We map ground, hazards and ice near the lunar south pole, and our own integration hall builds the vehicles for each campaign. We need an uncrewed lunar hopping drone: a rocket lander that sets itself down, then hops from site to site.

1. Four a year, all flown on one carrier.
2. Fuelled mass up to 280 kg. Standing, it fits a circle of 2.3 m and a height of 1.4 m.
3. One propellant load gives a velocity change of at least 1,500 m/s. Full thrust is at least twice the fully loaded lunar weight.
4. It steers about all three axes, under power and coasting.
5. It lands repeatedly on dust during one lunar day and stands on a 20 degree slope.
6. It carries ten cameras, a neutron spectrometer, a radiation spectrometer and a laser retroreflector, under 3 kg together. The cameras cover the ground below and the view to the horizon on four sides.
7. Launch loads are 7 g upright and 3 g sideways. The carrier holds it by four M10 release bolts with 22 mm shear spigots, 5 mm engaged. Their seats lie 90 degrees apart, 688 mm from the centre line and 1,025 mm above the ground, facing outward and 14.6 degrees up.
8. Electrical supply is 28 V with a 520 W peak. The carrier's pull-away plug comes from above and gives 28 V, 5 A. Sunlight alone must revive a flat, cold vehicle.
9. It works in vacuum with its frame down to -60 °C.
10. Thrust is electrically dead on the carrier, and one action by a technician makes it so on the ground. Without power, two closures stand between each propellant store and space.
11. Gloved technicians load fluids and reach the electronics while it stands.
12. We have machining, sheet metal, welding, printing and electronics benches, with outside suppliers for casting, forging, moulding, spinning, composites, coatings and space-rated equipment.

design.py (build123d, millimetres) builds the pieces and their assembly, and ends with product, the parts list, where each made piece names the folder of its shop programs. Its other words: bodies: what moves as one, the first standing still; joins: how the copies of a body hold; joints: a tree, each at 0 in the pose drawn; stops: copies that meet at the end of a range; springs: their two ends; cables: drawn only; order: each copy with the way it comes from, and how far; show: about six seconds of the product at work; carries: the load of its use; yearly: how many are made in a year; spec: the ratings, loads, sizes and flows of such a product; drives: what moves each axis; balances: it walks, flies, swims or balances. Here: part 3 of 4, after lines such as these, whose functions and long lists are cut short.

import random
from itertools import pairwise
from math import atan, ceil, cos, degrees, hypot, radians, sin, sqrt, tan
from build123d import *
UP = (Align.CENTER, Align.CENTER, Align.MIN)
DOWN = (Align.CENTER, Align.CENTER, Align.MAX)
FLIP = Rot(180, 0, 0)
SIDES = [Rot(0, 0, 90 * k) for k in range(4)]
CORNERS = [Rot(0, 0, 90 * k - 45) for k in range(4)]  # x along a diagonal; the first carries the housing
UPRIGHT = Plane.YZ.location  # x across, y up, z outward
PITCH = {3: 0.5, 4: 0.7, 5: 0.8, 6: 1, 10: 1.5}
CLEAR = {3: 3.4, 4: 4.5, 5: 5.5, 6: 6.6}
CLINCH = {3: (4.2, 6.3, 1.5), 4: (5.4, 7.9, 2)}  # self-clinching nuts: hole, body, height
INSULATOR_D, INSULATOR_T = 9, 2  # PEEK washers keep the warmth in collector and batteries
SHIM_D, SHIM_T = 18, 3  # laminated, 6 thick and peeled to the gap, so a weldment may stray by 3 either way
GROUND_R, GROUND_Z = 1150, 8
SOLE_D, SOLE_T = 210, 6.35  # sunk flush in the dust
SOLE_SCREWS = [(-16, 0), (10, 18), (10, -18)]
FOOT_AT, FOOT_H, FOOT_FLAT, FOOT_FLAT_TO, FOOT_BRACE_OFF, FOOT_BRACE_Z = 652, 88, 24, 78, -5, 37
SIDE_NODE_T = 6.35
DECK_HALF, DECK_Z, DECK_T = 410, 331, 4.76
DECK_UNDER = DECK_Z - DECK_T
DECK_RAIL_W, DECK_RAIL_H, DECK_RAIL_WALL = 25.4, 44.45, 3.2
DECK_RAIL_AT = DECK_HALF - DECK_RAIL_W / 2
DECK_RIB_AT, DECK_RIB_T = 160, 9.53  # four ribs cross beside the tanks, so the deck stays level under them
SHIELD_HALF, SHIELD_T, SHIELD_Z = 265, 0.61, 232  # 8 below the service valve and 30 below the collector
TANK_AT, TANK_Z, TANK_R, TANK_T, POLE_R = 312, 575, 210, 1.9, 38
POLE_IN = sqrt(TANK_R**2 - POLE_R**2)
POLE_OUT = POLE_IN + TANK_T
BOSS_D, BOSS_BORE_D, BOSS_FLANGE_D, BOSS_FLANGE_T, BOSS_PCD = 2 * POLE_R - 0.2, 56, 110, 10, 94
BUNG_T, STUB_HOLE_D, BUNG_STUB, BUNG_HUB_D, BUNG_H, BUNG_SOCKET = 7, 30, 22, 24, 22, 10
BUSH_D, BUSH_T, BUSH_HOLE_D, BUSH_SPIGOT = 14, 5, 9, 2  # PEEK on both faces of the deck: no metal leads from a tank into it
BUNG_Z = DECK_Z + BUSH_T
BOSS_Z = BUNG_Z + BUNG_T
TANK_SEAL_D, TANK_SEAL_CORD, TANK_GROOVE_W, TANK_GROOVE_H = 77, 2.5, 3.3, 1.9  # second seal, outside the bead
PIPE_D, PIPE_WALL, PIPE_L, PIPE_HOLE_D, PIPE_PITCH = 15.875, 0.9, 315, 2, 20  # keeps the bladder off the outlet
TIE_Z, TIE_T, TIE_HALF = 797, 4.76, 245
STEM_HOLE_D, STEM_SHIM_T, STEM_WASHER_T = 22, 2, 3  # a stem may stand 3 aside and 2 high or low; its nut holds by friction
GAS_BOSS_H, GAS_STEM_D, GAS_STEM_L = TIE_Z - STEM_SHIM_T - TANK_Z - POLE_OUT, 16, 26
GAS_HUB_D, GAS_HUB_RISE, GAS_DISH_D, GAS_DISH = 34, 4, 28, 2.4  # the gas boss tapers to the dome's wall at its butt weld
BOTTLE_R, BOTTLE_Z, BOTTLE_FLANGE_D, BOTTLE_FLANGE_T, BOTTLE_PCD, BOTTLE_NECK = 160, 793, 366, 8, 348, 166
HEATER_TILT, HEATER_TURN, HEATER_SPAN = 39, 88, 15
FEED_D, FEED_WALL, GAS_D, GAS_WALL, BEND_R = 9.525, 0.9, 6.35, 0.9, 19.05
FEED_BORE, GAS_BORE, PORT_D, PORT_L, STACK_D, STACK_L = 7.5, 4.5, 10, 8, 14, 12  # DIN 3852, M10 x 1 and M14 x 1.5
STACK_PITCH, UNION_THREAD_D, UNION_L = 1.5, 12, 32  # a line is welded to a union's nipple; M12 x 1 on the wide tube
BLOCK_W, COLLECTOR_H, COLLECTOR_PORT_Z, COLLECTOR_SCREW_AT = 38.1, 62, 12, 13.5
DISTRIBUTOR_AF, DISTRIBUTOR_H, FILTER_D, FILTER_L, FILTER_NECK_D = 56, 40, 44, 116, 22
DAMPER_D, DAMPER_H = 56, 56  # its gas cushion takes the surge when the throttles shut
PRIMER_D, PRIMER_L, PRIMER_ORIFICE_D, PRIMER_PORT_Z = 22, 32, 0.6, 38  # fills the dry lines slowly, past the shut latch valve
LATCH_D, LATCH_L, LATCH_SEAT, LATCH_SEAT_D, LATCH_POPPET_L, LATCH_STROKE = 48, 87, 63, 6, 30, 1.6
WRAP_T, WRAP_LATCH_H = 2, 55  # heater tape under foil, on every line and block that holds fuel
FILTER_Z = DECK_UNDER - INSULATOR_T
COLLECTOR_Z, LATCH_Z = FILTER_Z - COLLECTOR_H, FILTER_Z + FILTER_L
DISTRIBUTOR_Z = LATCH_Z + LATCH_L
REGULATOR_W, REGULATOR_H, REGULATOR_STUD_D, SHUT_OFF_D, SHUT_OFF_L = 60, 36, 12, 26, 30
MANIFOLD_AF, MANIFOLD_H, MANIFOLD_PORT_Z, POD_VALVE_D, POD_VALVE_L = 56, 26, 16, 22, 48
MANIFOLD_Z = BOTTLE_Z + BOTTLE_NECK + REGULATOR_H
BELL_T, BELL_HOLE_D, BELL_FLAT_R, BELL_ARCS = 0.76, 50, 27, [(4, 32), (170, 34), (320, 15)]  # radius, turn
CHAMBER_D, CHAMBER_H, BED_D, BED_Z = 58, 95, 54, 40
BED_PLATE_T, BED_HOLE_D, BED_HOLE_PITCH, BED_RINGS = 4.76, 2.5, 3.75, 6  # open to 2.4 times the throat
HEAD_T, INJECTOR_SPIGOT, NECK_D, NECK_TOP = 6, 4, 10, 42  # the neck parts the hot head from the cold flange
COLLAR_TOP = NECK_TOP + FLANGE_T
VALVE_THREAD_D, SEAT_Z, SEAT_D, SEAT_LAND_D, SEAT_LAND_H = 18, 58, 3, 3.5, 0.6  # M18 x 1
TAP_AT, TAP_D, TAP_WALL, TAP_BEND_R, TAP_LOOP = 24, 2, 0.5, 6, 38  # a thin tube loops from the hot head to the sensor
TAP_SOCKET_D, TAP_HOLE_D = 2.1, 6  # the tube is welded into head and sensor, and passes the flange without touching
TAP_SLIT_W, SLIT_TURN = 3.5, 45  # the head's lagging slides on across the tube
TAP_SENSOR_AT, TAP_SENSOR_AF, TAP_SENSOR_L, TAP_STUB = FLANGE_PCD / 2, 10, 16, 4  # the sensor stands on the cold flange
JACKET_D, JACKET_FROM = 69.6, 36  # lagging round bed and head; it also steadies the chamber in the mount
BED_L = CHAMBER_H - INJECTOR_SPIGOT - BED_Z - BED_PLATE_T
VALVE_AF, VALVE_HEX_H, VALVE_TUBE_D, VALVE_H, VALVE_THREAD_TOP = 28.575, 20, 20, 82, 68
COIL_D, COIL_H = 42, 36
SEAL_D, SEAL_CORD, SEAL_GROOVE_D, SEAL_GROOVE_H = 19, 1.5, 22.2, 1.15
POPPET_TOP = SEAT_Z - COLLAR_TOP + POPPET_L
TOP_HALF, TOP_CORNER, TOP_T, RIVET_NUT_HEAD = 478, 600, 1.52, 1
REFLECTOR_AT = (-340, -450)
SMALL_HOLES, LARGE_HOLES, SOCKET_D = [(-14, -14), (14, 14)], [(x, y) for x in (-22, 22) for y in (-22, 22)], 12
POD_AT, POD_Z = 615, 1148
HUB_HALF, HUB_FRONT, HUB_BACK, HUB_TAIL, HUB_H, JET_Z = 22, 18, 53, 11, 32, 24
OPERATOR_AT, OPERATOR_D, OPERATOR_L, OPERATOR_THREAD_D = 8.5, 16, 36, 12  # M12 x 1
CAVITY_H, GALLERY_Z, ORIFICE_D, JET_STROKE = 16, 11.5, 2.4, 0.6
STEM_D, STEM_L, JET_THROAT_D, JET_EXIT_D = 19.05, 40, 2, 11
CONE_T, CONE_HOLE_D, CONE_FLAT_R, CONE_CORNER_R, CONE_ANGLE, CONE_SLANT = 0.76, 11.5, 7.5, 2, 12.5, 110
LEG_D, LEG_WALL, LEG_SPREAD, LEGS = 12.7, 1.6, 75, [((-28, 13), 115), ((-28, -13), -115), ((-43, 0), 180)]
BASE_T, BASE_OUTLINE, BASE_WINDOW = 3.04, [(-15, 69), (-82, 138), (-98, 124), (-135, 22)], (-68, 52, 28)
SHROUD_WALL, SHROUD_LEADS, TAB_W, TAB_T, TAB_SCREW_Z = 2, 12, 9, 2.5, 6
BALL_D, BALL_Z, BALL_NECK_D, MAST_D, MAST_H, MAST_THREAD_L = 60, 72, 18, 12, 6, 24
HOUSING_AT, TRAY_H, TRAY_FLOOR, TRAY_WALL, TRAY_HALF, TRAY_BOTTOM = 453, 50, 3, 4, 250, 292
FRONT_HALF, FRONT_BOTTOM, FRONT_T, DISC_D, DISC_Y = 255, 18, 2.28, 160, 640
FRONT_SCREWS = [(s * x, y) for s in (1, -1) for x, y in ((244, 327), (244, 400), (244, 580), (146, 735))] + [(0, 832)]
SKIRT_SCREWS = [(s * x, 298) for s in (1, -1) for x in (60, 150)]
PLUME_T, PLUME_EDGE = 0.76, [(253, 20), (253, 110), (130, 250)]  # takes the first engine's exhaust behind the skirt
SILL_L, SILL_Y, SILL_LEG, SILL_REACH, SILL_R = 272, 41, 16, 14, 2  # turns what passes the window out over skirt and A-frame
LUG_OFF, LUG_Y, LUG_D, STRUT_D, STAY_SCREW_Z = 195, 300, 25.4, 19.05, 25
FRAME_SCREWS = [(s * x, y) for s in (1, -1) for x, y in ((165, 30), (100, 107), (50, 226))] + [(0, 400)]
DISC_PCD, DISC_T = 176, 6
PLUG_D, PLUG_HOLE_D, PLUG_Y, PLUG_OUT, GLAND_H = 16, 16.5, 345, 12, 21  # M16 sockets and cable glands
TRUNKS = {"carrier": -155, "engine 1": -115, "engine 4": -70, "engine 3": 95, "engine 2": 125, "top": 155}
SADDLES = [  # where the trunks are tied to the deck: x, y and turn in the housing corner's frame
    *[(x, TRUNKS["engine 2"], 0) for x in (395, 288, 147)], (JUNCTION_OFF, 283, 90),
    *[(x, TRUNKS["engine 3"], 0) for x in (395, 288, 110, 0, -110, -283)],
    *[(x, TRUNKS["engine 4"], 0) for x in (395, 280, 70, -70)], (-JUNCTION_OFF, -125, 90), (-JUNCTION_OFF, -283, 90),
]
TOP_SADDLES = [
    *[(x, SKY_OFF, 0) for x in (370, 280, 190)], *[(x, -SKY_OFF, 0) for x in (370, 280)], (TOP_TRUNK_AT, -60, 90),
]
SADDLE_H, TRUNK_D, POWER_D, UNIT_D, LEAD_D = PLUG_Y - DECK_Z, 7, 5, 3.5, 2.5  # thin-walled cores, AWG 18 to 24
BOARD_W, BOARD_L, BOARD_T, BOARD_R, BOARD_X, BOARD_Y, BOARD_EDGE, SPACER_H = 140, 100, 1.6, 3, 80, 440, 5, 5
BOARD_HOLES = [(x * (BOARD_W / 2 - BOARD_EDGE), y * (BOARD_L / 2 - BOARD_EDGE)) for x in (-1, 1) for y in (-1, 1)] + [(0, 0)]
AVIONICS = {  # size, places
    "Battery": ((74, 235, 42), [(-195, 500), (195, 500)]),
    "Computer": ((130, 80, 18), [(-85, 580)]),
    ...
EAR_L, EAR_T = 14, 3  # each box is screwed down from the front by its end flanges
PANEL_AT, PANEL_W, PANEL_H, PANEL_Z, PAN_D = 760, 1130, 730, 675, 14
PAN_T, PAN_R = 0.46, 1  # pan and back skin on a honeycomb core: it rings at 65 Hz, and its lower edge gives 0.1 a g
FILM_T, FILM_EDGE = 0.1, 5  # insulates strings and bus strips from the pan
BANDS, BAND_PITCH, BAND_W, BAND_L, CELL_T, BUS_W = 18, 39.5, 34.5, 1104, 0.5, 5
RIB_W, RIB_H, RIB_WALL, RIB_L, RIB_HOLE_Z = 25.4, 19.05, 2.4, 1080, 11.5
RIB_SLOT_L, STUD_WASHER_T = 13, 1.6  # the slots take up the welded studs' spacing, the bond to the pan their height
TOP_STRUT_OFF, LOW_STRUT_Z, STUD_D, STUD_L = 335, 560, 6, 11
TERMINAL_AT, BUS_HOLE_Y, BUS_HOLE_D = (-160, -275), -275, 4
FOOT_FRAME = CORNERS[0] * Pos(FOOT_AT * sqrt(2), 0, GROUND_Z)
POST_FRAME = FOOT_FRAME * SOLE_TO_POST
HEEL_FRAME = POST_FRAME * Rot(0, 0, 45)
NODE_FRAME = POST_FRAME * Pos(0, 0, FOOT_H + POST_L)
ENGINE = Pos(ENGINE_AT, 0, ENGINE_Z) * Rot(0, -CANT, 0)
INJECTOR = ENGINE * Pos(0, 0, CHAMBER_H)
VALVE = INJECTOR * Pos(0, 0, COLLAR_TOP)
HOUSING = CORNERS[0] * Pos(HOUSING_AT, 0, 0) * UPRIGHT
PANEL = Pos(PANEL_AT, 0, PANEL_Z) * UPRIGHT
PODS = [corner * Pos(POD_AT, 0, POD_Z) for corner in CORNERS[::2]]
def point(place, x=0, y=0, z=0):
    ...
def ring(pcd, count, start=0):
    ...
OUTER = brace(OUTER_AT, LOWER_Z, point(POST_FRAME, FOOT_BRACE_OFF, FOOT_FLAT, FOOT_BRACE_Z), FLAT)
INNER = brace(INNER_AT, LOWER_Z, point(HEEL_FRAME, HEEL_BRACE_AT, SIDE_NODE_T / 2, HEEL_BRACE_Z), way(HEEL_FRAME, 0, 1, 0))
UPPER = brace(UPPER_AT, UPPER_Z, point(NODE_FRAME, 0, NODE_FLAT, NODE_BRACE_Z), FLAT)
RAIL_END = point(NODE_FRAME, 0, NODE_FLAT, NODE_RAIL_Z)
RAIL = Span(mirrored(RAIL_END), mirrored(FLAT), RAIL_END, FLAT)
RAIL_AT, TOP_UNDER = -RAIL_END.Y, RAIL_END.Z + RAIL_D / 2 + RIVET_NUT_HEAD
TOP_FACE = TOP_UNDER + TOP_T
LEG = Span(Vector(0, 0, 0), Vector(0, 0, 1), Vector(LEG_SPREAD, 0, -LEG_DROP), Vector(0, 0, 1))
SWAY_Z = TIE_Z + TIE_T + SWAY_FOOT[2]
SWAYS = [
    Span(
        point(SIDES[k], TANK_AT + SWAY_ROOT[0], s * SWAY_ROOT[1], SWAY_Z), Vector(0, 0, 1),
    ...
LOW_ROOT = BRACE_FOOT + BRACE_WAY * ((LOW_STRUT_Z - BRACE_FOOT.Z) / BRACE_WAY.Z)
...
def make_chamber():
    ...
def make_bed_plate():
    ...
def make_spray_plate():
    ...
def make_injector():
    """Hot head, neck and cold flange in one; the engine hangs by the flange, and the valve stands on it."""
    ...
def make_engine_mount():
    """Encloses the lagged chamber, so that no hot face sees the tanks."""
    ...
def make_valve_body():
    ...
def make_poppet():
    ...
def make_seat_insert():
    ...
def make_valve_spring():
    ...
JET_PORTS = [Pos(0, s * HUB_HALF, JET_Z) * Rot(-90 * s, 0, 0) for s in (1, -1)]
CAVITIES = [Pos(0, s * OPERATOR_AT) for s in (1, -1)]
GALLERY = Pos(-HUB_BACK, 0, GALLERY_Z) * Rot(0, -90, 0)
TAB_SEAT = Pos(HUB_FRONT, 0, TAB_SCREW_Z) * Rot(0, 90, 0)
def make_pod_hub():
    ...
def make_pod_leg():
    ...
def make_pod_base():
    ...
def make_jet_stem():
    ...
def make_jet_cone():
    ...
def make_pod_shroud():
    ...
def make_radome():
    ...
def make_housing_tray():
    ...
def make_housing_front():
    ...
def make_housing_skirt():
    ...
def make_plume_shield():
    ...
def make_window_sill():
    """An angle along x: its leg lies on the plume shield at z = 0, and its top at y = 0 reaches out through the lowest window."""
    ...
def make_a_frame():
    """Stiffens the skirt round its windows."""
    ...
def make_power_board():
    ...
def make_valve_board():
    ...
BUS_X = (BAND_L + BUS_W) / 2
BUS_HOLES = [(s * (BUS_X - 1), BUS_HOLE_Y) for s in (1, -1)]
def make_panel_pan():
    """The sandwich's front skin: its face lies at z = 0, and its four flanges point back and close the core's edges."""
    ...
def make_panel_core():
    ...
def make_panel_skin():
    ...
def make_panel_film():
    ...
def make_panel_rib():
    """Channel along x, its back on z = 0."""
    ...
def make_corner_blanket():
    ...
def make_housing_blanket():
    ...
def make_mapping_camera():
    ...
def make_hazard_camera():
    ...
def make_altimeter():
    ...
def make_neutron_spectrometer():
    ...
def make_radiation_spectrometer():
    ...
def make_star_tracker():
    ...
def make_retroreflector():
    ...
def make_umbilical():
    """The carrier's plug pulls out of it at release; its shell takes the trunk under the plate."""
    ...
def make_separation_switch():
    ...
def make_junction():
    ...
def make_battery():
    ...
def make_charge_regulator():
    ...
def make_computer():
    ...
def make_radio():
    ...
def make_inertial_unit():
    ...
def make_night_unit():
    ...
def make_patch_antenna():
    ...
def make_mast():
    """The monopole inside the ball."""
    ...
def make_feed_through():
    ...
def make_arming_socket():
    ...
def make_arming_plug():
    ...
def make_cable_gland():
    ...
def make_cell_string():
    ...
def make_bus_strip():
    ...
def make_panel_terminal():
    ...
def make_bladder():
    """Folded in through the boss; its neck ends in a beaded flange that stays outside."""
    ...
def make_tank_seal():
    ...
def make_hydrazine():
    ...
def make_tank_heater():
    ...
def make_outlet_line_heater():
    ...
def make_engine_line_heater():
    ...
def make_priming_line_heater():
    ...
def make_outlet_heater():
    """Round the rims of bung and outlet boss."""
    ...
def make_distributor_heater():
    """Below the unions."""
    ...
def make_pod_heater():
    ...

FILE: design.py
def make_collector_heater():
    with BuildPart() as wrap:
        with BuildSketch(Plane.XY.offset(2 * COLLECTOR_PORT_Z)):
            RectangleRounded(BLOCK_W + 2 * WRAP_T, BLOCK_W + 2 * WRAP_T, WRAP_T)
            Rectangle(BLOCK_W + 0.1, BLOCK_W + 0.1, mode=Mode.SUBTRACT)
        extrude(amount=COLLECTOR_H - 2 * COLLECTOR_PORT_Z - 4)
        with Locations(PRIMER_PORT):
            Cylinder(PRIMER_D / 2 + 1, 2 * WRAP_T, align=UP, mode=Mode.SUBTRACT)
    return wrap.part


def make_stack_heater():
    """Round the filter and the latch valve."""
    stack = [(FILTER_D, 32), (FILTER_D, FILTER_L - 12), (LATCH_D, FILTER_L + 20), (LATCH_D, FILTER_L + WRAP_LATCH_H)]
    inside = [(d / 2 + 0.05, z) for d, z in stack]
    with BuildPart() as wrap:
        revolve(half_section([(r + WRAP_T, z) for r, z in inside], inside))
    return wrap.part


def make_helium_bottle():
    with BuildPart() as bottle:
        Sphere(BOTTLE_R)
        Cylinder(BOTTLE_FLANGE_D / 2, BOTTLE_FLANGE_T)
        Cylinder(18, BOTTLE_NECK, align=UP)
        Sphere(BOTTLE_R - 7, mode=Mode.SUBTRACT)
        with Locations((0, 0, BOTTLE_NECK)):
            drilled(STACK_D, 30)
        with Locations(BOTTLE_SCREWS):
            Hole(5 / 2)
    return bottle.part


BOTTLE_PORTS = side_ports(4, REGULATOR_W, REGULATOR_H / 2)  # in turn: charging valve, shut-off coil, sensor, burst disc


def make_regulator():
    with BuildPart() as unit:
        Box(REGULATOR_W, REGULATOR_W, REGULATOR_H, align=UP)
        chamfer(unit.edges().filter_by(Axis.Z), 14)
        Cylinder(STACK_D / 2, STACK_L, align=DOWN)
        Cylinder(REGULATOR_STUD_D / 2, REGULATOR_H + STACK_L, align=UP)
        Hole(GAS_BORE / 2)
        with Locations(BOTTLE_PORTS[::2]):
            drilled(PORT_D, PORT_L + 2)
        with Locations(BOTTLE_PORTS[1]):
            Cylinder(SHUT_OFF_D / 2, SHUT_OFF_L, align=UP)
        with Locations(BOTTLE_PORTS[3]):
            Cylinder(7, 8, align=UP)
    return unit.part


def make_pod_valve():
    with BuildPart() as unit:
        Cylinder(POD_VALVE_D / 2, POD_VALVE_L, align=UP)
        Cylinder(UNION_THREAD_D / 2, PORT_L, align=DOWN)
        Hole(GAS_BORE / 2)
        with Locations((0, 0, POD_VALVE_L)):
            drilled(UNION_THREAD_D, PORT_L + 2)
    return unit.part


def make_priming_valve():
    with BuildPart() as unit:
        Cylinder(PRIMER_D / 2, PRIMER_L, align=UP)
        Cylinder(PORT_D / 2, PORT_L, align=DOWN)
        Hole(PRIMER_ORIFICE_D / 2)
        with Locations((0, 0, -PORT_L)), Locations(FLIP):
            drilled(GAS_BORE, PRIMER_L - 4)
        with Locations((0, 0, PRIMER_L)):
            drilled(PORT_D, PORT_L + 2)
    return unit.part


def make_surge_damper():
    with BuildPart() as unit:
        with BuildSketch():
            RegularPolygon(11, 6, major_radius=False)
        extrude(amount=8)
        with Locations((0, 0, 8)):
            can = Cylinder(DAMPER_D / 2, DAMPER_H - 8, align=UP)
        fillet(can.edges().filter_by(GeomType.CIRCLE), 6)
        Cylinder(UNION_THREAD_D / 2, PORT_L, align=DOWN)
        with Locations((0, 0, -PORT_L)), Locations(FLIP):
            drilled(FEED_BORE, PORT_L + 12)
    return unit.part


def union(thread_d, across, tube_d, bore):
    """Screw-in body, union nut and weld nipple, as one."""
    with BuildPart() as fitting:
        Cylinder(thread_d / 2, PORT_L, align=DOWN)
        Cylinder(thread_d / 2, 9, align=UP)
        for z, height in ((0, 6), (9, 13)):
            with BuildSketch(Plane.XY.offset(z)):
                RegularPolygon(across / 2, 6, major_radius=False)
            extrude(amount=height)
        Cylinder(tube_d / 2, UNION_L, align=UP)
        Hole(bore / 2)
    return fitting.part


def make_line_union():
    return union(UNION_THREAD_D, 17, FEED_D, FEED_BORE)


def make_engine_union():
    return make_line_union()


def make_gas_union():
    return union(PORT_D, 14, GAS_D, GAS_BORE)


def make_priming_union():
    return make_gas_union()


def make_filter():
    with BuildPart() as unit:
        stud, neck, body = STACK_D / 2, FILTER_NECK_D / 2, FILTER_D / 2
        revolve(half_section([
            (stud, -STACK_L), (stud, 0), (neck, 0), (neck, 24), (body, 30), (body, FILTER_L - 12), (neck, FILTER_L - 6), (neck, FILTER_L),
            (stud, FILTER_L), (stud, FILTER_L + STACK_L),
        ]))
        Hole(FEED_BORE / 2)
    return unit.part


def make_latch_valve():
    """Its seat is on the outlet side: the tanks press the poppet shut, and fuel that is locked in behind it pushes it open."""
    with BuildPart() as unit:
        revolve(half_section([
            (14, 0), (14, 16), (LATCH_D / 2, 20), (LATCH_D / 2, LATCH_L - 14), (14, LATCH_L - 10), (14, LATCH_L), (STACK_D / 2, LATCH_L),
            (STACK_D / 2, LATCH_L + STACK_L),
        ]))
        Hole(LATCH_SEAT_D / 2)
        with Locations(FLIP):
            drilled(STACK_D, STACK_L + 2)
            drilled(FEED_BORE, LATCH_SEAT)
        with Locations((0, 0, LATCH_SEAT)):
            drilled(18, LATCH_POPPET_L + LATCH_STROKE)
    return unit.part


def make_latch_poppet():
    with BuildPart() as poppet:
        revolve(half_section([(6, 0), (6, 14), (8.95, 14), (8.95, LATCH_POPPET_L)]))
        with Locations((0, 0, LATCH_POPPET_L)):
            drilled(FEED_BORE, LATCH_POPPET_L - 4)
        with Locations(Pos(0, 0, 8) * UPRIGHT):
            Hole(3)
    return poppet.part


def port_fitting(length):
    with BuildPart() as unit:
        with BuildSketch():
            RegularPolygon(7, 6, major_radius=False)
        extrude(amount=8)
        Cylinder(6, length, align=UP)
        Cylinder(PORT_D / 2, PORT_L, align=DOWN)
    return unit.part


SERVICE_L, CHARGING_L, SENSOR_L = 22, 60, 30


def make_service_valve():
    return port_fitting(SERVICE_L)


def make_charging_valve():
    return port_fitting(CHARGING_L)


def make_bottle_sensor():
    return port_fitting(SENSOR_L)


def make_pressure_sensor():
    return port_fitting(SENSOR_L)


def make_chamber_sensor():
    with BuildPart() as unit:
        with BuildSketch():
            RegularPolygon(TAP_SENSOR_AF / 2, 6, major_radius=False, rotation=30)
        extrude(amount=TAP_SENSOR_L)
        Cylinder(5 / 2, 5, align=DOWN)
        with Locations((0, 0, TAP_SENSOR_L)):
            Cylinder(TAP_SOCKET_D / 2 + TAP_WALL, TAP_STUB, align=UP)
            Cylinder(TAP_SOCKET_D / 2, TAP_STUB, align=UP, mode=Mode.SUBTRACT)
    return unit.part


def make_throttle_coil():
    with BuildPart() as coil:
        Cylinder(COIL_D / 2, COIL_H, align=UP)
        chamfer(coil.edges().filter_by(GeomType.CIRCLE), 1)
        with Locations((0, -COIL_D / 2, COIL_H / 2)):  # keyed socket
            Box(12, 10, 10)
        Hole(VALVE_TUBE_D / 2 + 0.1)
    return coil.part


def make_catalyst():
    with BuildPart() as bed:
        Cylinder(BED_D / 2 - 0.1, BED_L, align=UP)
        with PolarLocations(2 * BED_HOLE_PITCH, 12):
            Hole(BED_HOLE_D / 2)
    return bed.part


def make_bed_heater():
    with BuildPart() as band:
        Cylinder(JACKET_D / 2, CHAMBER_H + HEAD_T - JACKET_FROM, align=UP)
        Hole(CHAMBER_D / 2)
    return band.part


def make_head_lagging():
    """One slit goes over the neck; the other goes over the tap tube, which keeps the ring from turning."""
    with BuildPart() as pad:
        with BuildSketch():
            Circle(JACKET_D / 2)
            for at, width in ((0, NECK_D + 0.4), (TAP_AT, TAP_SLIT_W)):
                with Locations(Pos(at, 0) * Rot(0, 0, SLIT_TURN)):
                    SlotCenterPoint((JACKET_D / 2, 0), (0, 0), width, mode=Mode.SUBTRACT)
        extrude(amount=NECK_TOP - HEAD_T - 0.1)
    return pad.part


def make_valve_seal():
    with BuildPart() as seal:
        Torus((SEAL_D + SEAL_CORD) / 2, SEAL_CORD / 2)
    return seal.part


def make_jet_operator():
    with BuildPart() as unit:
        Cylinder(OPERATOR_D / 2, OPERATOR_L, align=DOWN)
        Cylinder(OPERATOR_THREAD_D / 2, 5, align=UP)
        with Locations((0, 0, 5)):
            drilled(7, 25 + JET_STROKE)
    return unit.part


def make_jet_plunger():
    with BuildPart() as plunger:
        with Locations((0, 0, CAVITY_H)):
            Cylinder(ORIFICE_D / 2 + 0.35, 1, align=DOWN)  # its seat seal
        with Locations((0, 0, CAVITY_H - 1)):
            Cylinder(3.45, CAVITY_H + 19, align=DOWN)
    return plunger.part


def screw(kind, d, length):
    """Socket screws: ISO 4762 cap, ISO 7380 button, ISO 10642 countersunk."""
    r, key = d / 2, {3: 2, 4: 2.5, 5: 3, 6: 4}[d] + (kind == "ISO4762") * (0.5 if d < 5 else 1)
    cap = {3: 2.75, 4: 3.5, 5: 4.25, 6: 5}[d]
    head = {
        "ISO4762": [(r, 0), (cap, 0), (cap, 0.9 * d), (cap - 0.1 * d, d)],
        "ISO7380": [(r, 0), (0.95 * d, 0), (0.95 * d, 0.08 * d), (0.8 * d, 0.3 * d), (0.39 * d, 0.55 * d)],
        "ISO10642": [(r, -0.62 * d), (1.12 * d, 0)],
    }[kind]
    with BuildPart() as part:
        revolve(half_section([(0.78 * r, -length), (r, 0.12 * d - length), *head]))
        with BuildSketch(Plane.XY.offset(head[-1][1])):
            RegularPolygon(key / 2, 6, major_radius=False)
        extrude(amount=-0.4 * d, mode=Mode.SUBTRACT)
    return part.part


def nut(d, across, height):
    with BuildPart() as part:
        with BuildSketch():
            RegularPolygon(across / 2, 6, major_radius=False)
            Circle(d / 2, mode=Mode.SUBTRACT)
        extrude(amount=height)
    return part.part


def make_rivet_nut():
    with BuildPart() as part:
        revolve(half_section(
            [(2.95, -10), (2.95, 0), (4.5, 0), (4.5, RIVET_NUT_HEAD)], [(2, -10), (2, -5.5), (2.35, -5.5), (2.35, RIVET_NUT_HEAD)],
        ))
    return part.part


def clinch_nut(d):
    hole, body, height = CLINCH[d]
    with BuildPart() as part:
        revolve(half_section([(hole / 2, -0.9), (hole / 2, 0), (body / 2, 0), (body / 2, height)]))
        Hole(d / 2)
    return part.part


def washer(bore, d, thickness):
    with BuildPart() as part:
        Cylinder(d / 2, thickness, align=UP)
        Hole(bore / 2)
    return part.part


def make_tank_bush():
    with BuildPart() as bush:
        Cylinder(BUSH_D / 2, BUSH_T, align=UP)
        Cylinder(BUSH_HOLE_D / 2 - 0.05, BUSH_SPIGOT, align=DOWN)
        Hole(6.2 / 2)
    return bush.part


def make_cable_saddle():
    """With its tie drawn shut; the cable runs along x."""
    with BuildPart() as saddle:
        Box(14, 14, 2, align=UP)
        with BuildSketch(Plane.YZ):
            Rectangle(TRUNK_D, SADDLE_H, align=(Align.CENTER, Align.MIN))
            with Locations((0, SADDLE_H)):
                Circle(TRUNK_D / 2 + 1.6)
                Circle(TRUNK_D / 2 + 0.1, mode=Mode.SUBTRACT)
        extrude(amount=2.5, both=True)
    return saddle.part


def make_lead_bush():
    with BuildPart() as bush:
        revolve(half_section([(6, -1), (6, 0), (BUS_HOLE_D / 2 - 0.1, 0), (BUS_HOLE_D / 2 - 0.1, PAN_D)]))  # potted in the core
        Hole(1.1)
    return bush.part


def make_regolith():
    """The patch of ground that the drone stands on and hops from."""
    with BuildPart() as ground:
        with BuildSketch():
            with BuildLine():
                shares = (0.9, 0.97, 0.88, 0.84, 1, 0.9, 0.82, 0.96, 0.92, 0.85, 0.98, 0.86)
                Spline([(x * k, y * k) for (x, y), k in zip(ring(2 * GROUND_R, 12, 15), shares)], periodic=True)
            make_face()
        extrude(amount=GROUND_Z)
        with Locations([side * FOOT_FRAME for side in SIDES]):
            add(revolve(half_section([(SOLE_D / 2, -SOLE_T), (SOLE_D / 2 + 8, 0)]), mode=Mode.PRIVATE), mode=Mode.SUBTRACT)
    return ground.part


# ---------------------------------------------------------------- where each copy stands


def around(place, turns=SIDES):
    return [turn * place for turn in turns]


def lifted(places, z, turn=Pos()):
    return [place * Pos(0, 0, z) * turn for place in places]


def on(frames, *places):
    return [frame * place for frame in frames for place in places]


INJECTORS, VALVES = around(INJECTOR, STATIONS), around(VALVE, STATIONS)
ENGINES, TANK_CENTRES = around(ENGINE, STATIONS), lifted(TANKS, TANK_Z)
ENGINE_LINES = [corner * Pos(0, 0, FEED_Z) * Rot(hand * LINE_ROLL, 0, 0) * Pos(0, 0, -FEED_Z) for corner, hand in zip(CORNERS, HANDS)]
HEATER_PLACE = Rot(0, 0, HEATER_TURN - 90) * Rot(HEATER_TILT, 0, 0)
COLLECTOR, LATCH, DISTRIBUTOR = Pos(0, 0, COLLECTOR_Z), Pos(0, 0, LATCH_Z) * CORNERS[0], Pos(0, 0, DISTRIBUTOR_Z) * CORNERS[0]
REGULATOR, MANIFOLD = Pos(0, 0, BOTTLE_Z + BOTTLE_NECK) * CORNERS[1], Pos(0, 0, MANIFOLD_Z)
POD_VALVES = on([MANIFOLD], *MANIFOLD_PORTS[7::-4])
POD_BASES = lifted(PODS, TOP_FACE - POD_Z)
DECK_RIB = Pos(DECK_RIB_AT - DECK_RIB_T / 2, 0, DECK_UNDER - DECK_RAIL_H / 2) * UPRIGHT
GLANDS, PLUGS = on([HOUSING], *[Pos(x, PLUG_Y) * FLIP for x in TRUNKS.values()]), on([HOUSING], *WALL_PLUGS)
BOARD_POSTS = spread(on([HOUSING], *BOARDS), BOARD_HOLES)
BATTERY_FEET = on([HOUSING], *AVIONICS_SCREWS["Battery"])
BOX_FEET = on([HOUSING], *[at for name, places in AVIONICS_SCREWS.items() if name != "Battery" for at in places])
FRONT, LUGS = HOUSING * Pos(0, 0, TRAY_H), [HOUSING * Pos(s * LUG_OFF, LUG_Y, -SHIM_T) for s in (1, -1)]
STRUTS = [Pos(RIB_AT, s * TOP_STRUT_OFF, RAIL_END.Z) * Rot(0, -90, 0) for s in (1, -1)]
STRUTS += [Pos(RIB_AT, s * LOW_ROOT.Y, LOW_STRUT_Z) * Rot(-s * LOW_ROLL, 0, 0) * Rot(0, -90, 0) * Rot(0, 0, 90) for s in (1, -1)]
POD_SCREW_PLACES = spread(POD_BASES, BASE_HOLES)
PLATE_SCREW_PLACES = [
    at for at in lifted(RIVET_NUTS, TOP_FACE) if all((at.position - other.position).length > 1 for other in POD_SCREW_PLACES)
]

AT = {
    "Regolith": [Pos()],
    "Deck": [Pos(0, 0, DECK_UNDER)],
    "Deck rail": around(Pos(DECK_RAIL_AT, 0, DECK_UNDER - DECK_RAIL_H / 2) * Rot(0, 0, 90), CORNERS),
    "Upper deck rib": around(DECK_RIB, CORNERS[::2]),
    "Lower deck rib": around(DECK_RIB, CORNERS[1::2]),
    "Side node": around(Plane((SIDE_NODE_T / 2, 0, 0), x_dir=(0, -1, 0), z_dir=(-1, 0, 0)).location),
    "Inner brace right": around(INNER[0].place),
    "Inner brace left": around(INNER[1].place),
    "Outer brace right": around(OUTER[0].place),
    "Outer brace left": around(OUTER[1].place),
    "Upper brace right": around(UPPER[0].place),
    "Upper brace left": around(UPPER[1].place),
    "Foot": around(POST_FRAME),
    "Heel": around(HEEL_FRAME * Pos(0, SIDE_NODE_T / 2) * Plane.XZ.location),
    "Sole": around(FOOT_FRAME),
    "Post": around(POST_FRAME * Pos(0, 0, FOOT_H)),
    "Top node": around(NODE_FRAME),
    "Top rail": around(RAIL.place),
    "Top strut": STRUTS[:2],
    "Lower strut": STRUTS[2:],
    "Housing stay": [CORNERS[0] * Pos(STAY_ROOT, 0, STAY_Z) * Rot(0, 0, 180)],
    "Housing lug": LUGS,
    "Shim": lifted(SWAY_TOPS, TOP_UNDER - SHIM_T) + LUGS + [HOUSING * STAY_SEAT],
    "Rivet nut": lifted(RIVET_NUTS, TOP_UNDER - RIVET_NUT_HEAD),
    "Top plate": [Pos(0, 0, TOP_UNDER)],
    "Clinch nut": lifted(spread([HATCH], HATCH_SCREWS), TOP_UNDER, FLIP) + lifted(BATTERY_FEET + BOX_FEET, 0, FLIP),
    "Hatch": lifted([HATCH], TOP_FACE),
    "Standoff": lifted(STANDOFFS, SHIELD_Z),
    "Heat shield": [Pos(0, 0, SHIELD_Z - SHIELD_T)],
    "Fill cover": [Pos(0, 0, SHIELD_Z - 2 * SHIELD_T)],
    "Corner blanket": around(UPRIGHT, CORNERS[1:]),
    "Housing blanket": around(UPRIGHT, CORNERS[:1]),
    "Tank dome": on(TANK_CENTRES, Pos(0, 0, -POLE_IN), FLIP * Pos(0, 0, -POLE_IN)),
    "Outlet boss": lifted(TANKS, BOSS_Z),
    "Tank seal": lifted(TANKS, BOSS_Z - TANK_GROOVE_H / 2),
    "Tank cradle": lifted(TANKS, BOSS_Z + BOSS_FLANGE_T + TANK_T),
    "Tank bung": lifted(TANKS, BUNG_Z),
    "Tank bush": lifted(DECK_HOLES[BUSH_HOLE_D], DECK_Z) + lifted(DECK_HOLES[BUSH_HOLE_D], DECK_UNDER, FLIP),
    "Standpipe": lifted(TANKS, BUNG_Z + BUNG_H - BUNG_SOCKET),
    "Standpipe cap": lifted(TANKS, BUNG_Z + BUNG_H - BUNG_SOCKET + PIPE_L),
    "Gas boss": lifted(TANK_CENTRES, POLE_OUT),
    "Bladder": TANK_CENTRES,
    "Hydrazine": TANK_CENTRES,
    "Tank heater": on(TANK_CENTRES, HEATER_PLACE),
    "Outlet heater": lifted(TANKS, BUNG_Z + 1),
    "Stem shim": lifted(TANKS, TIE_Z - STEM_SHIM_T),
    "Tie plate": [Pos(0, 0, TIE_Z)],
    "Sway foot": lifted(TANKS, TIE_Z + TIE_T),
    "Sway strut": on(SIDES, *[span.place for span in SWAYS]),
    "Sway block": lifted(SWAY_TOPS, TOP_UNDER - SHIM_T),
    "Stem washer": lifted(TANKS, SWAY_Z),
    "Tank nut": lifted(TANKS, SWAY_Z + STEM_WASHER_T),
    "Helium bottle": [Pos(0, 0, BOTTLE_Z)],
    "Regulator": [REGULATOR],
    "Gas manifold": [MANIFOLD],
    "Pod valve": POD_VALVES,
    "Insulating washer": lifted(spread([Pos()], COLLECTOR_SCREWS), FILTER_Z) + lifted(BATTERY_FEET, TRAY_FLOOR),
    "Collector": [COLLECTOR],
    "Filter": [Pos(0, 0, FILTER_Z)],
    "Latch valve": [LATCH],
    "Latch poppet": [LATCH * Pos(0, 0, LATCH_SEAT) * FLIP],
    "Distributor": [DISTRIBUTOR],
    "Surge damper": lifted([DISTRIBUTOR], DISTRIBUTOR_H),
    "Priming valve": [COLLECTOR * PRIMER_PORT],
    "Service valve": [COLLECTOR * FLIP],
    "Charging valve": [MANIFOLD * MANIFOLD_PORTS[1], REGULATOR * BOTTLE_PORTS[0]],

    "Pressure sensor": [DISTRIBUTOR * DISTRIBUTOR_TAPS[1], MANIFOLD * MANIFOLD_PORTS[5]],
    "Bottle sensor": [REGULATOR * BOTTLE_PORTS[2]],
    "Line union": on([COLLECTOR], *COLLECTOR_PORTS) + lifted(POD_VALVES, POD_VALVE_L) + on(PODS, GALLERY),
    "Engine union": on([DISTRIBUTOR], *DISTRIBUTOR_PORTS),
    "Gas union": on([MANIFOLD], *MANIFOLD_PORTS[::2]),
    "Priming union": [COLLECTOR * PRIMER_PORT * Pos(0, 0, PRIMER_L), DISTRIBUTOR * DISTRIBUTOR_TAPS[0]],
    "Outlet line heater": SIDES,
    "Engine line heater": ENGINE_LINES,
    "Priming line heater": SIDES[1:2],
    "Distributor heater": [DISTRIBUTOR],
    "Collector heater": [COLLECTOR],
    "Stack heater": [Pos(0, 0, FILTER_Z)],
    "Outlet line": SIDES,
    "Engine line": ENGINE_LINES,
    "Priming line": SIDES[1:2],
    "Gas line": SIDES,
    "Pod line": CORNERS[::2],
    "Engine mount": lifted(INJECTORS, NECK_TOP),
    "Chamber": ENGINES,
    "Bed plate": lifted(ENGINES, BED_Z),
    "Catalyst": lifted(ENGINES, BED_Z + BED_PLATE_T),
    "Injector": INJECTORS,
    "Spray plate": lifted(INJECTORS, -INJECTOR_SPIGOT),
    "Bed heater": lifted(ENGINES, JACKET_FROM),
    "Head lagging": lifted(INJECTORS, HEAD_T),
    "Chamber sensor": on(VALVES, Pos(TAP_SENSOR_AT, 0)),
    "Tap tube": INJECTORS,
    "Valve seal": lifted(VALVES, SEAL_GROOVE_H / 2),
    "Poppet": lifted(INJECTORS, SEAT_Z),
    "Seat insert": lifted(INJECTORS, SEAT_Z),
    "Valve spring": lifted(VALVES, POPPET_TOP),
    "Valve body": VALVES,
    "Throttle coil": lifted(VALVES, VALVE_HEX_H),
    "Coil nut": lifted(VALVES, VALVE_HEX_H + COIL_H),
    "Bell": lifted(ENGINES, -BELL_T, FLIP),
    "Pod hub": PODS,
    "Pod leg": on(PODS, *[Pos(*at) * Rot(0, 0, turn) * LEG.place for at, turn in LEGS]),
    "Pod base": POD_BASES,
    "Jet stem": on(PODS, *JET_PORTS),
    "Jet cone": lifted(on(PODS, *JET_PORTS), STEM_L + CONE_T),
    "Jet operator": on(PODS, *CAVITIES),
    "Jet plunger": on(PODS, *CAVITIES),
    "Pod heater": PODS,
    "Pod shroud": PODS,
    "Mast": lifted(PODS, HUB_H),
    "Radome": lifted(PODS, HUB_H + MAST_H),
    "Housing tray": [HOUSING],
    "Housing front": [FRONT],
    "Housing skirt": [FRONT],
    "Plume shield": [FRONT * Pos(0, 0, -SPACER_H - PLUME_T)],
    "Window sill": [FRONT * Pos(0, SILL_Y, -SPACER_H)],
    "A-frame": [FRONT * Pos(0, 0, FRONT_T)],
    "Patch antenna": [FRONT * Pos(0, DISC_Y)],
    "Cable gland": GLANDS,
    "Gland nut": lifted(GLANDS, -TRAY_FLOOR, FLIP),
    "Feed-through": PLUGS[:1],
    "Arming socket": PLUGS[1:],
    "Connector nut": lifted(PLUGS, -TRAY_WALL, FLIP),
    "Arming plug": lifted(PLUGS[1:], 4),
    "Board nut": lifted(BOARD_POSTS, 0, FLIP),
    "Spacer": lifted(BOARD_POSTS, TRAY_FLOOR) + lifted(spread([FRONT], FRAME_SCREWS[:-1]), -SPACER_H),
    "Power board": [HOUSING * BOARDS[0] * Pos(0, 0, TRAY_FLOOR + SPACER_H)],
    "Valve board": [HOUSING * BOARDS[1] * Pos(0, 0, TRAY_FLOOR + SPACER_H)],
    **{name: [HOUSING * Pos(*at, TRAY_FLOOR + INSULATOR_T * (name == "Battery")) for at in places] for name, (_, places) in AVIONICS.items()},
    "Junction": lifted(JUNCTIONS, DECK_Z) + lifted(TOP_JUNCTION, TOP_UNDER, FLIP),
    "Cable saddle": [CORNERS[0] * Pos(x, y, DECK_Z) * Rot(0, 0, turn) for x, y, turn in SADDLES]
    + [CORNERS[0] * Pos(x, y, TOP_UNDER) * Rot(0, 0, turn) * FLIP for x, y, turn in TOP_SADDLES],
    "Mapping camera": lifted(DOWN_CAMERAS, DECK_UNDER, Rot(0, 0, 90) * FLIP),
    "Altimeter": lifted(ALTIMETER, DECK_UNDER, FLIP),
    "Neutron spectrometer": lifted(NEUTRON, DECK_UNDER, Rot(0, 0, 90) * FLIP),
    "Hazard camera": lifted(HAZARD_CAMERAS, DECK_UNDER, Rot(0, 0, 90) * FLIP),
    "Radiation spectrometer": lifted(SKY[:1], TOP_FACE),
    "Star tracker": lifted(SKY[1:], TOP_FACE),
    "Retroreflector": [Pos(*REFLECTOR_AT, TOP_FACE)],
    "Umbilical": lifted(UMBILICAL, TOP_FACE),
    "Separation switch": lifted(SWITCHES, TOP_FACE),
    "Panel pan": [PANEL],
    "Panel core": lifted([PANEL], PAN_T - PAN_D),
    "Panel skin": lifted([PANEL], -PAN_D),
    "Panel film": [PANEL],
    "Panel rib": [Pos(RIB_AT + RIB_W / 2, 0, z + RIB_HOLE_Z) * Rot(0, 0, -90) * FLIP for z in (RAIL_END.Z, LOW_STRUT_Z)],
    "Cell string": [PANEL * Pos(0, (k - (BANDS - 1) / 2) * BAND_PITCH, FILM_T) for k in range(BANDS)],
    "Bus strip": [PANEL * Pos(s * BUS_X, 0, FILM_T) for s in (1, -1)],
    "Lead bush": lifted(spread([PANEL], BUS_HOLES), -PAN_D),
    "Panel terminal": [PANEL * Pos(*TERMINAL_AT, -PAN_D) * FLIP],
    "Panel washer": lifted(STRUTS, -RIB_WALL, FLIP),
    "Panel nut": lifted(STRUTS, -RIB_WALL - STUD_WASHER_T, FLIP),
}

# Every screw and nut gets vacuum-grade threadlocker; engine screws are wired instead. Neither is drawn
SCREWS = {  # standard, size, length, places
    "Sole screw": ("ISO10642", 5, 16, lifted(spread(AT["Sole"], SOLE_SCREWS), 0.1 - SOLE_T, FLIP)),
    "Mount screw": ("ISO4762", 5, 12, lifted(DECK_HOLES[CLEAR[5]], DECK_UNDER, FLIP)),
    "Engine screw": ("ISO4762", 5, 16, lifted(spread(INJECTORS, FLANGE_SCREWS), COLLAR_TOP)),
    "Bung screw": ("ISO10642", 5, 16, lifted(spread(TANKS, BUNG_SCREWS), BUNG_Z + 0.1, FLIP)),
    "Tank screw": ("ISO4762", 6, 30, lifted(DECK_HOLES[BUSH_HOLE_D], DECK_UNDER - BUSH_T, FLIP)),
    "Bottle screw": ("ISO4762", 5, 12, lifted(spread([Pos()], BOTTLE_SCREWS), TIE_Z + TIE_T)),
    "Deck screw": (
        "ISO4762", 4, 12,
        lifted(STANDOFFS + spread([Pos()], COLLECTOR_SCREWS) + spread(NEUTRON + ALTIMETER, LARGE_HOLES), DECK_Z)
        + lifted(spread(DOWN_CAMERAS + HAZARD_CAMERAS, SMALL_HOLES), DECK_Z),
    ),
    "Junction screw": ("ISO4762", 4, 12, lifted(spread(JUNCTIONS, LARGE_HOLES), DECK_UNDER, FLIP)),
    "Shield screw": ("ISO7380", 4, 8, lifted(RIM_SCREWS, SHIELD_Z - SHIELD_T, FLIP)),
    "Cover screw": ("ISO7380", 4, 8, lifted(COVER_SCREWS, SHIELD_Z - 2 * SHIELD_T, FLIP)),
    "Instrument screw": (
        "ISO7380", 4, 10,
        lifted(spread(UMBILICAL + SWITCHES, SMALL_HOLES) + spread(SKY, LARGE_HOLES), TOP_UNDER, FLIP)
        + lifted(spread(TOP_JUNCTION, LARGE_HOLES), TOP_FACE),
    ),
    "Plate screw": ("ISO7380", 4, 16, PLATE_SCREW_PLACES),
    "Sway screw": ("ISO7380", 6, 16, lifted(SWAY_TOPS, TOP_FACE)),
    "Hatch screw": ("ISO7380", 4, 6, lifted(spread([HATCH], HATCH_SCREWS), TOP_FACE + TOP_T)),
    "Pod screw": ("ISO7380", 4, 16, lifted(POD_SCREW_PLACES, BASE_T)),
    "Shroud screw": ("ISO4762", 3, 8, lifted(on(PODS, TAB_SEAT), TAB_T)),
    "Avionics screw": ("ISO7380", 4, 8, lifted(BOX_FEET, TRAY_FLOOR + EAR_T)),
    "Battery screw": ("ISO7380", 4, 10, lifted(BATTERY_FEET, TRAY_FLOOR + INSULATOR_T + EAR_T)),
    "Board screw": ("ISO7380", 3, 12, lifted(BOARD_POSTS, TRAY_FLOOR + SPACER_H + BOARD_T)),
    "Plume screw": ("ISO7380", 3, 12, lifted(spread(AT["Plume shield"], FRAME_SCREWS[:-1]), 0, FLIP)),
    "Frame screw": ("ISO7380", 3, 6, lifted(spread([FRONT], FRAME_SCREWS[-1:]), 0, FLIP)),
    "Skirt screw": ("ISO7380", 4, 10, lifted(spread([FRONT], SKIRT_SCREWS), FRONT_T)),
    "Disc screw": ("ISO7380", 4, 8, lifted(spread(AT["Patch antenna"], ring(DISC_PCD, 4, 45)), FRONT_T)),
    "Front screw": ("ISO7380", 4, 10, lifted(spread([FRONT], FRONT_SCREWS), FRONT_T)),
    "Housing bolt": ("ISO4762", 6, 65, lifted(LUGS, SHIM_T + TRAY_H)),
    "Stay screw": ("ISO4762", 5, 30, [HOUSING * STAY_SEAT * Pos(0, 0, SHIM_T + STRUT_D)]),
}
AT |= {name: places for name, (*_, places) in SCREWS.items()}


def copies(name, piece=None):
    piece = piece or screw(*SCREWS[name][:3])
    return [place * piece for place in AT[name]]


if __name__ == "__main__":
    assembly = Compound(children=[
        *copies("Regolith", make_regolith()),  # Regolith
        *copies("Deck", make_deck()),  # Deck
        *copies("Deck rail", make_deck_rail()),  # Deck rail
        *copies("Upper deck rib", make_upper_deck_rib()),  # Upper deck rib
        *copies("Lower deck rib", make_lower_deck_rib()),  # Lower deck rib
        *copies("Side node", make_side_node()),  # Side node
        *copies("Inner brace right", make_inner_brace_right()),  # Inner brace right
        *copies("Inner brace left", make_inner_brace_left()),  # Inner brace left
        *copies("Outer brace right", make_outer_brace_right()),  # Outer brace right
        *copies("Outer brace left", make_outer_brace_left()),  # Outer brace left
        *copies("Upper brace right", make_upper_brace_right()),  # Upper brace right
        *copies("Upper brace left", make_upper_brace_left()),  # Upper brace left
        *copies("Foot", make_foot()),  # Foot
        *copies("Heel", make_heel()),  # Heel
        *copies("Sole", make_sole()),  # Sole
        *copies("Post", make_post()),  # Post
        *copies("Top node", make_top_node()),  # Top node
        *copies("Top rail", make_top_rail()),  # Top rail
        *copies("Top strut", make_top_strut()),  # Top strut
        *copies("Lower strut", make_lower_strut()),  # Lower strut
        *copies("Housing stay", make_housing_stay()),  # Housing stay
        *copies("Housing lug", make_housing_lug()),  # Housing lug
        *copies("Shim", washer(CLEAR[6], SHIM_D, SHIM_T)),  # Shim
        *copies("Rivet nut", make_rivet_nut()),  # Rivet nut
        *copies("Top plate", make_top_plate()),  # Top plate
        *copies("Clinch nut", clinch_nut(4)),  # Clinch nut
        *copies("Hatch", make_hatch()),  # Hatch
        *copies("Standoff", make_standoff()),  # Standoff
        *copies("Heat shield", make_heat_shield()),  # Heat shield
        *copies("Fill cover", make_fill_cover()),  # Fill cover
        *copies("Corner blanket", make_corner_blanket()),  # Corner blanket
        *copies("Housing blanket", make_housing_blanket()),  # Housing blanket
        *copies("Tank dome", make_tank_dome()),  # Tank dome
        *copies("Outlet boss", make_outlet_boss()),  # Outlet boss
        *copies("Tank cradle", make_tank_cradle()),  # Tank cradle
        *copies("Tank bung", make_tank_bung()),  # Tank bung
        *copies("Tank bush", make_tank_bush()),  # Tank bush
        *copies("Tank seal", make_tank_seal()),  # Tank seal
        *copies("Standpipe", make_standpipe()),  # Standpipe
        *copies("Standpipe cap", make_standpipe_cap()),  # Standpipe cap
        *copies("Gas boss", make_gas_boss()),  # Gas boss
        *copies("Bladder", make_bladder()),  # Bladder
        *copies("Hydrazine", make_hydrazine()),  # Hydrazine
        *copies("Tank heater", make_tank_heater()),  # Tank heater
        *copies("Outlet heater", make_outlet_heater()),  # Outlet heater
        *copies("Stem shim", washer(GAS_STEM_D + 1, GAS_HUB_D, STEM_SHIM_T)),  # Stem shim
        *copies("Tie plate", make_tie_plate()),  # Tie plate
        *copies("Sway foot", make_sway_foot()),  # Sway foot
        *copies("Sway strut", make_sway_strut()),  # Sway strut
        *copies("Sway block", make_sway_block()),  # Sway block
        *copies("Stem washer", washer(GAS_STEM_D + 1, 30, STEM_WASHER_T)),  # Stem washer
        *copies("Tank nut", nut(GAS_STEM_D, 24, 8)),  # Tank nut
        *copies("Helium bottle", make_helium_bottle()),  # Helium bottle
        *copies("Regulator", make_regulator()),  # Regulator
        *copies("Gas manifold", make_gas_manifold()),  # Gas manifold
        *copies("Pod valve", make_pod_valve()),  # Pod valve
        *copies("Insulating washer", washer(4.3, INSULATOR_D, INSULATOR_T)),  # Insulating washer
        *copies("Collector", make_collector()),  # Collector
        *copies("Filter", make_filter()),  # Filter
        *copies("Latch valve", make_latch_valve()),  # Latch valve
        *copies("Latch poppet", make_latch_poppet()),  # Latch poppet
        *copies("Distributor", make_distributor()),  # Distributor
        *copies("Surge damper", make_surge_damper()),  # Surge damper
        *copies("Priming valve", make_priming_valve()),  # Priming valve
        *copies("Service valve", make_service_valve()),  # Service valve
        *copies("Charging valve", make_charging_valve()),  # Charging valve
        *copies("Pressure sensor", make_pressure_sensor()),  # Pressure sensor
        *copies("Bottle sensor", make_bottle_sensor()),  # Bottle sensor
        *copies("Line union", make_line_union()),  # Line union
        *copies("Engine union", make_engine_union()),  # Engine union
        *copies("Gas union", make_gas_union()),  # Gas union
        *copies("Priming union", make_priming_union()),  # Priming union
        *copies("Outlet line", make_outlet_line()),  # Outlet line
        *copies("Engine line", make_engine_line()),  # Engine line
        *copies("Priming line", make_priming_line()),  # Priming line
        *copies("Gas line", make_gas_line()),  # Gas line
        *copies("Pod line", make_pod_line()),  # Pod line
        *copies("Outlet line heater", make_outlet_line_heater()),  # Outlet line heater
        *copies("Engine line heater", make_engine_line_heater()),  # Engine line heater
        *copies("Priming line heater", make_priming_line_heater()),  # Priming line heater
        *copies("Distributor heater", make_distributor_heater()),  # Distributor heater
        *copies("Collector heater", make_collector_heater()),  # Collector heater
        *copies("Stack heater", make_stack_heater()),  # Stack heater
        *copies("Engine mount", make_engine_mount()),  # Engine mount
        *copies("Chamber", make_chamber()),  # Chamber
        *copies("Bed plate", make_bed_plate()),  # Bed plate
        *copies("Catalyst", make_catalyst()),  # Catalyst
        *copies("Injector", make_injector()),  # Injector
        *copies("Spray plate", make_spray_plate()),  # Spray plate
        *copies("Bed heater", make_bed_heater()),  # Bed heater
        *copies("Head lagging", make_head_lagging()),  # Head lagging
        *copies("Chamber sensor", make_chamber_sensor()),  # Chamber sensor
        *copies("Tap tube", make_tap_tube()),  # Tap tube
        *copies("Valve seal", make_valve_seal()),  # Valve seal
        *copies("Poppet", make_poppet()),  # Poppet
        *copies("Seat insert", make_seat_insert()),  # Seat insert
        *copies("Valve spring", make_valve_spring()),  # Valve spring
        *copies("Valve body", make_valve_body()),  # Valve body
        *copies("Throttle coil", make_throttle_coil()),  # Throttle coil
        *copies("Coil nut", nut(VALVE_TUBE_D, 30, 10)),  # Coil nut
        *copies("Bell", make_bell()),  # Bell
        *copies("Pod hub", make_pod_hub()),  # Pod hub
        *copies("Pod leg", make_pod_leg()),  # Pod leg
        *copies("Pod base", make_pod_base()),  # Pod base
        *copies("Jet stem", make_jet_stem()),  # Jet stem
        *copies("Jet cone", make_jet_cone()),  # Jet cone
        *copies("Jet operator", make_jet_operator()),  # Jet operator
        *copies("Jet plunger", make_jet_plunger()),  # Jet plunger
        *copies("Pod heater", make_pod_heater()),  # Pod heater
        *copies("Pod shroud", make_pod_shroud()),  # Pod shroud
        *copies("Mast", make_mast()),  # Mast
        *copies("Radome", make_radome()),  # Radome
        *copies("Housing tray", make_housing_tray()),  # Housing tray
        *copies("Housing front", make_housing_front()),  # Housing front
        *copies("Housing skirt", make_housing_skirt()),  # Housing skirt
        *copies("Plume shield", make_plume_shield()),  # Plume shield
        *copies("Window sill", make_window_sill()),  # Window sill
        *copies("A-frame", make_a_frame()),  # A-frame
        *copies("Patch antenna", make_patch_antenna()),  # Patch antenna
        *copies("Cable gland", make_cable_gland()),  # Cable gland
        *copies("Gland nut", nut(PLUG_D, 19, 2.8)),  # Gland nut
        *copies("Feed-through", make_feed_through()),  # Feed-through
        *copies("Arming socket", make_arming_socket()),  # Arming socket
        *copies("Connector nut", nut(PLUG_D, 19, 2.5)),  # Connector nut
        *copies("Arming plug", make_arming_plug()),  # Arming plug
        *copies("Board nut", clinch_nut(3)),  # Board nut
        *copies("Spacer", washer(3.2, 6, SPACER_H)),  # Spacer
        *copies("Power board", make_power_board()),  # Power board
        *copies("Valve board", make_valve_board()),  # Valve board
        *copies("Battery", make_battery()),  # Battery
        *copies("Computer", make_computer()),  # Computer
        *copies("Radio", make_radio()),  # Radio
        *copies("Inertial unit", make_inertial_unit()),  # Inertial unit
        *copies("Charge regulator", make_charge_regulator()),  # Charge regulator
        *copies("Night unit", make_night_unit()),  # Night unit
        *copies("Junction", make_junction()),  # Junction
        *copies("Cable saddle", make_cable_saddle()),  # Cable saddle
        *copies("Mapping camera", make_mapping_camera()),  # Mapping camera
        *copies("Altimeter", make_altimeter()),  # Altimeter
        *copies("Neutron spectrometer", make_neutron_spectrometer()),  # Neutron spectrometer
        *copies("Hazard camera", make_hazard_camera()),  # Hazard camera
        *copies("Radiation spectrometer", make_radiation_spectrometer()),  # Radiation spectrometer
        *copies("Star tracker", make_star_tracker()),  # Star tracker
        *copies("Retroreflector", make_retroreflector()),  # Retroreflector
        *copies("Umbilical", make_umbilical()),  # Umbilical
        *copies("Separation switch", make_separation_switch()),  # Separation switch
        *copies("Panel pan", make_panel_pan()),  # Panel pan
        *copies("Panel core", make_panel_core()),  # Panel core
        *copies("Panel skin", make_panel_skin()),  # Panel skin
        *copies("Panel film", make_panel_film()),  # Panel film
        *copies("Panel rib", make_panel_rib()),  # Panel rib
        *copies("Cell string", make_cell_string()),  # Cell string
        *copies("Bus strip", make_bus_strip()),  # Bus strip
        *copies("Lead bush", make_lead_bush()),  # Lead bush
        *copies("Panel terminal", make_panel_terminal()),  # Panel terminal
        *copies("Panel washer", washer(6.4, 12, STUD_WASHER_T)),  # Panel washer
        *copies("Panel nut", nut(STUD_D, 10, 5.2)),  # Panel nut
        *copies("Sole screw"),  # Sole screw
        *copies("Mount screw"),  # Mount screw
        *copies("Engine screw"),  # Engine screw
        *copies("Bung screw"),  # Bung screw
        *copies("Tank screw"),  # Tank screw
        *copies("Bottle screw"),  # Bottle screw
        *copies("Deck screw"),  # Deck screw
        *copies("Junction screw"),  # Junction screw
        *copies("Shield screw"),  # Shield screw
        *copies("Cover screw"),  # Cover screw
        *copies("Instrument screw"),  # Instrument screw
        *copies("Plate screw"),  # Plate screw
        *copies("Sway screw"),  # Sway screw
        *copies("Hatch screw"),  # Hatch screw
        *copies("Pod screw"),  # Pod screw

        *copies("Shroud screw"),  # Shroud screw
        *copies("Avionics screw"),  # Avionics screw
        *copies("Battery screw"),  # Battery screw
        *copies("Board screw"),  # Board screw
        *copies("Plume screw"),  # Plume screw
        *copies("Frame screw"),  # Frame screw
        *copies("Skirt screw"),  # Skirt screw
        *copies("Disc screw"),  # Disc screw
        *copies("Front screw"),  # Front screw
        *copies("Housing bolt"),  # Housing bolt
        *copies("Stay screw"),  # Stay screw
    ])

# ---------------------------------------------------------------- the product


def xyz(v):
    return [round(c, 4) for c in v]


def each(name):
    return [f"{name}-{k + 1}" for k in range(len(AT[name]))]


def thread(d, pitch, place, length, male=False):
    """A thread that runs from the place's origin down its z."""
    return {"male": male, "d": d, "pitch": pitch, "from": xyz(place.position), "to": xyz(point(place, z=-length))}


def base_threads(holes, depth=10):
    return [thread(4, PITCH[4], Pos(*at) * FLIP, depth) for at in holes]


def made(material, finish, *names):
    return {name: {"folder": name.lower().replace(" ", "_").replace("-", "_"), "material": material, "finish": finish} for name in names}


def bought(what, grams, material, finish, threads=()):
    return {"bought": what, "grams": grams, "material": material, "finish": finish} | ({"threads": list(threads)} if threads else {})


ALLOY, SHEET_ALLOY, TITANIUM, STAINLESS = "aluminium 6061-T6", "aluminium 5052-H32", "titanium grade 2", "stainless steel 316"
HOT_STOCK = {
    "Chamber": "AMS 5666 bar", "Bed plate": "AMS 5599 plate", "Injector": "AMS 5666 bar", "Spray plate": "AMS 5599 sheet",
    "Tap tube": "AMS 5581 tube", "Bell": "AMS 5599 sheet",
}
BRACES = [f"{kind} brace {hand}" for kind in ("Inner", "Outer", "Upper") for hand in ("right", "left")]
BRACE_ENDS = {"Inner": "Heel", "Outer": "Foot", "Upper": "Top node"}
SEALED = "with captive EPDM face seal"  # DIN 3852 form E; distributor and manifold are faced until their ports line up when tight
LATCH_NAME = (  # spring-shut, not bistable
    f"solenoid valve 28 V 20 W, hydrazine, 40 bar, soft seat, flow to close, back-relief at 4 bar, M14 x 1.5, {SEALED}"
)
OPERATOR_NAME = f"solenoid valve operator 28 V 12 W, return spring and soft seat, M12 x 1, {SEALED}"
PORT_THREAD, UNION_THREAD = ([thread(d, 1, Pos(), PORT_L, True)] for d in (PORT_D, UNION_THREAD_D))
TAPE = "with thermostat and thermal fuse, under a foil wrap"

PIECES = {
    "Regolith": {"bought": "lunar regolith", "prop": True, "material": "stone", "finish": "#55525a paint"},  # the ground
    **made(
        ALLOY, "aluminium", "Deck", "Deck rail", "Side node", *BRACES, "Foot", "Heel", "Post", "Top node", "Top rail", "Top strut",
        "Lower strut",
    ),
    **made(ALLOY, "aluminium", "Housing stay", "Housing lug", "Standoff", "Tie plate", "Top plate", "Panel rib"),
    **made(ALLOY, "aluminium", "Upper deck rib", "Lower deck rib", "Hatch", "Sway foot", "Sway strut", "Sway block"),
    **made(ALLOY, "#4a474d anodised aluminium", "Sole"),
    **made(ALLOY, "#35302f anodised aluminium", "Housing tray", "Housing front", "Housing skirt"),
    **made(ALLOY, "#d2691e anodised aluminium", "A-frame"),
    **made(SHEET_ALLOY, "aluminium", "Panel pan", "Panel skin"),
    **made(
        TITANIUM, "titanium", "Tank dome", "Outlet boss", "Tank bung", "Gas boss", "Collector", "Gas manifold", "Outlet line", "Gas line",
        "Pod line", "Engine mount",
    ),
    **made(TITANIUM, "titanium", "Tank cradle", "Standpipe", "Standpipe cap", "Distributor", "Priming line", "Fill cover", "Window sill"),
    **made(TITANIUM, "titanium", "Heat shield", "Plume shield", "Pod hub", "Pod leg", "Pod base", "Jet stem", "Jet cone"),
    **made(STAINLESS, "stainless steel", "Engine line", *HOT_STOCK),
    **made("stainless steel 430", "stainless steel", "Valve body", "Poppet"),
    **made("stainless steel 304", "stainless steel", "Valve spring"),
    **made("PA12", "#2c2a2e plastic", "Pod shroud"),
    **made("PTFE", "#d8d8dc plastic", "Radome", "Seat insert"),
    **made("FR4", "green plastic", "Power board", "Valve board"),
    **made("fabric", "silver", "Corner blanket", "Housing blanket"),  # layers of aluminised film, sold coated
    "Bladder": bought("expulsion bladder 35 litre with beaded flange, hydrazine grade", 420, "rubber EPDM", "black rubber"),
    "Hydrazine": bought("hydrazine, monopropellant grade, 34 litre", 34300, "liquid", "clear"),
    "Tank heater": bought("polyimide film heater 28 V 10 W with thermostat and thermal fuse", 15, "polyimide", "#c8862a plastic"),
    "Outlet line heater": bought(f"heater tape 28 V 3 W and platinum sensor, {TAPE}", 20, "silicone", "silver"),
    "Engine line heater": bought(f"heater tape 28 V 3 W, {TAPE}", 20, "silicone", "silver"),
    "Priming line heater": bought(f"heater tape 28 V 2 W, {TAPE}", 15, "silicone", "silver"),
    "Outlet heater": bought(f"heater tape 28 V 8 W, {TAPE}", 20, "silicone", "silver"),
    "Distributor heater": bought(f"heater tape 28 V 3 W, {TAPE}", 8, "silicone", "silver"),
    "Pod heater": bought(
        "film heater 28 V 8 W with platinum sensor, thermostat and thermal fuse, under a black multilayer wrap", 6, "polyimide",
        "#2c2a2e plastic",
    ),
    "Collector heater": bought(f"heater tape 28 V 10 W, {TAPE}", 12, "silicone", "silver"),
    "Stack heater": bought(f"heater tape 28 V 5 W, {TAPE}", 40, "silicone", "silver"),
    "Helium bottle": bought(
        "composite helium bottle 15 litre, rated 450 bar, with girth flange, filled to 380 bar", 6200, "titanium", "#303034 plastic",
        [thread(STACK_D, STACK_PITCH, Pos(0, 0, BOTTLE_NECK), STACK_L + 2)]
        + [thread(5, PITCH[5], Pos(*at, BOTTLE_FLANGE_T / 2), BOTTLE_FLANGE_T) for at in BOTTLE_SCREWS],
    ),
    "Regulator": bought(
        f"helium regulator 450 to 24 bar, solenoid shut-off 28 V 12 W, inlet burst disc, outlet relief valve at 28 bar, {SEALED}", 850,
        "stainless steel", "stainless steel",
        [
            thread(STACK_D, STACK_PITCH, Pos(), STACK_L, True), *[thread(PORT_D, 1, port, PORT_L + 2) for port in BOTTLE_PORTS[::2]],
            thread(REGULATOR_STUD_D, STACK_PITCH, Pos(0, 0, REGULATOR_H + STACK_L), STACK_L, True),
        ],
    ),
    "Pod valve": bought(
        f"in-line solenoid valve 28 V 12 W, helium, 40 bar, normally shut, M12 x 1, {SEALED}", 110, "stainless steel", "stainless steel",
        [*UNION_THREAD, thread(UNION_THREAD_D, 1, Pos(0, 0, POD_VALVE_L), PORT_L + 2)],
    ),
    "Line union": bought(f"screw-in union M12 x 1 with weld nipple 9.525 x 0.9, {SEALED}", 22, "titanium", "titanium", UNION_THREAD),
    "Engine union": bought(
        f"stainless screw-in union M12 x 1 with weld nipple 9.525 x 0.9, {SEALED}", 38, "stainless steel", "stainless steel", UNION_THREAD,
    ),
    "Gas union": bought(f"screw-in union M10 x 1 with weld nipple 6.35 x 0.9, {SEALED}", 17, "titanium", "titanium", PORT_THREAD),
    "Priming union": bought(f"screw-in union M10 x 1 with weld nipple 6.35 x 0.9, {SEALED}", 17, "titanium", "titanium", PORT_THREAD),
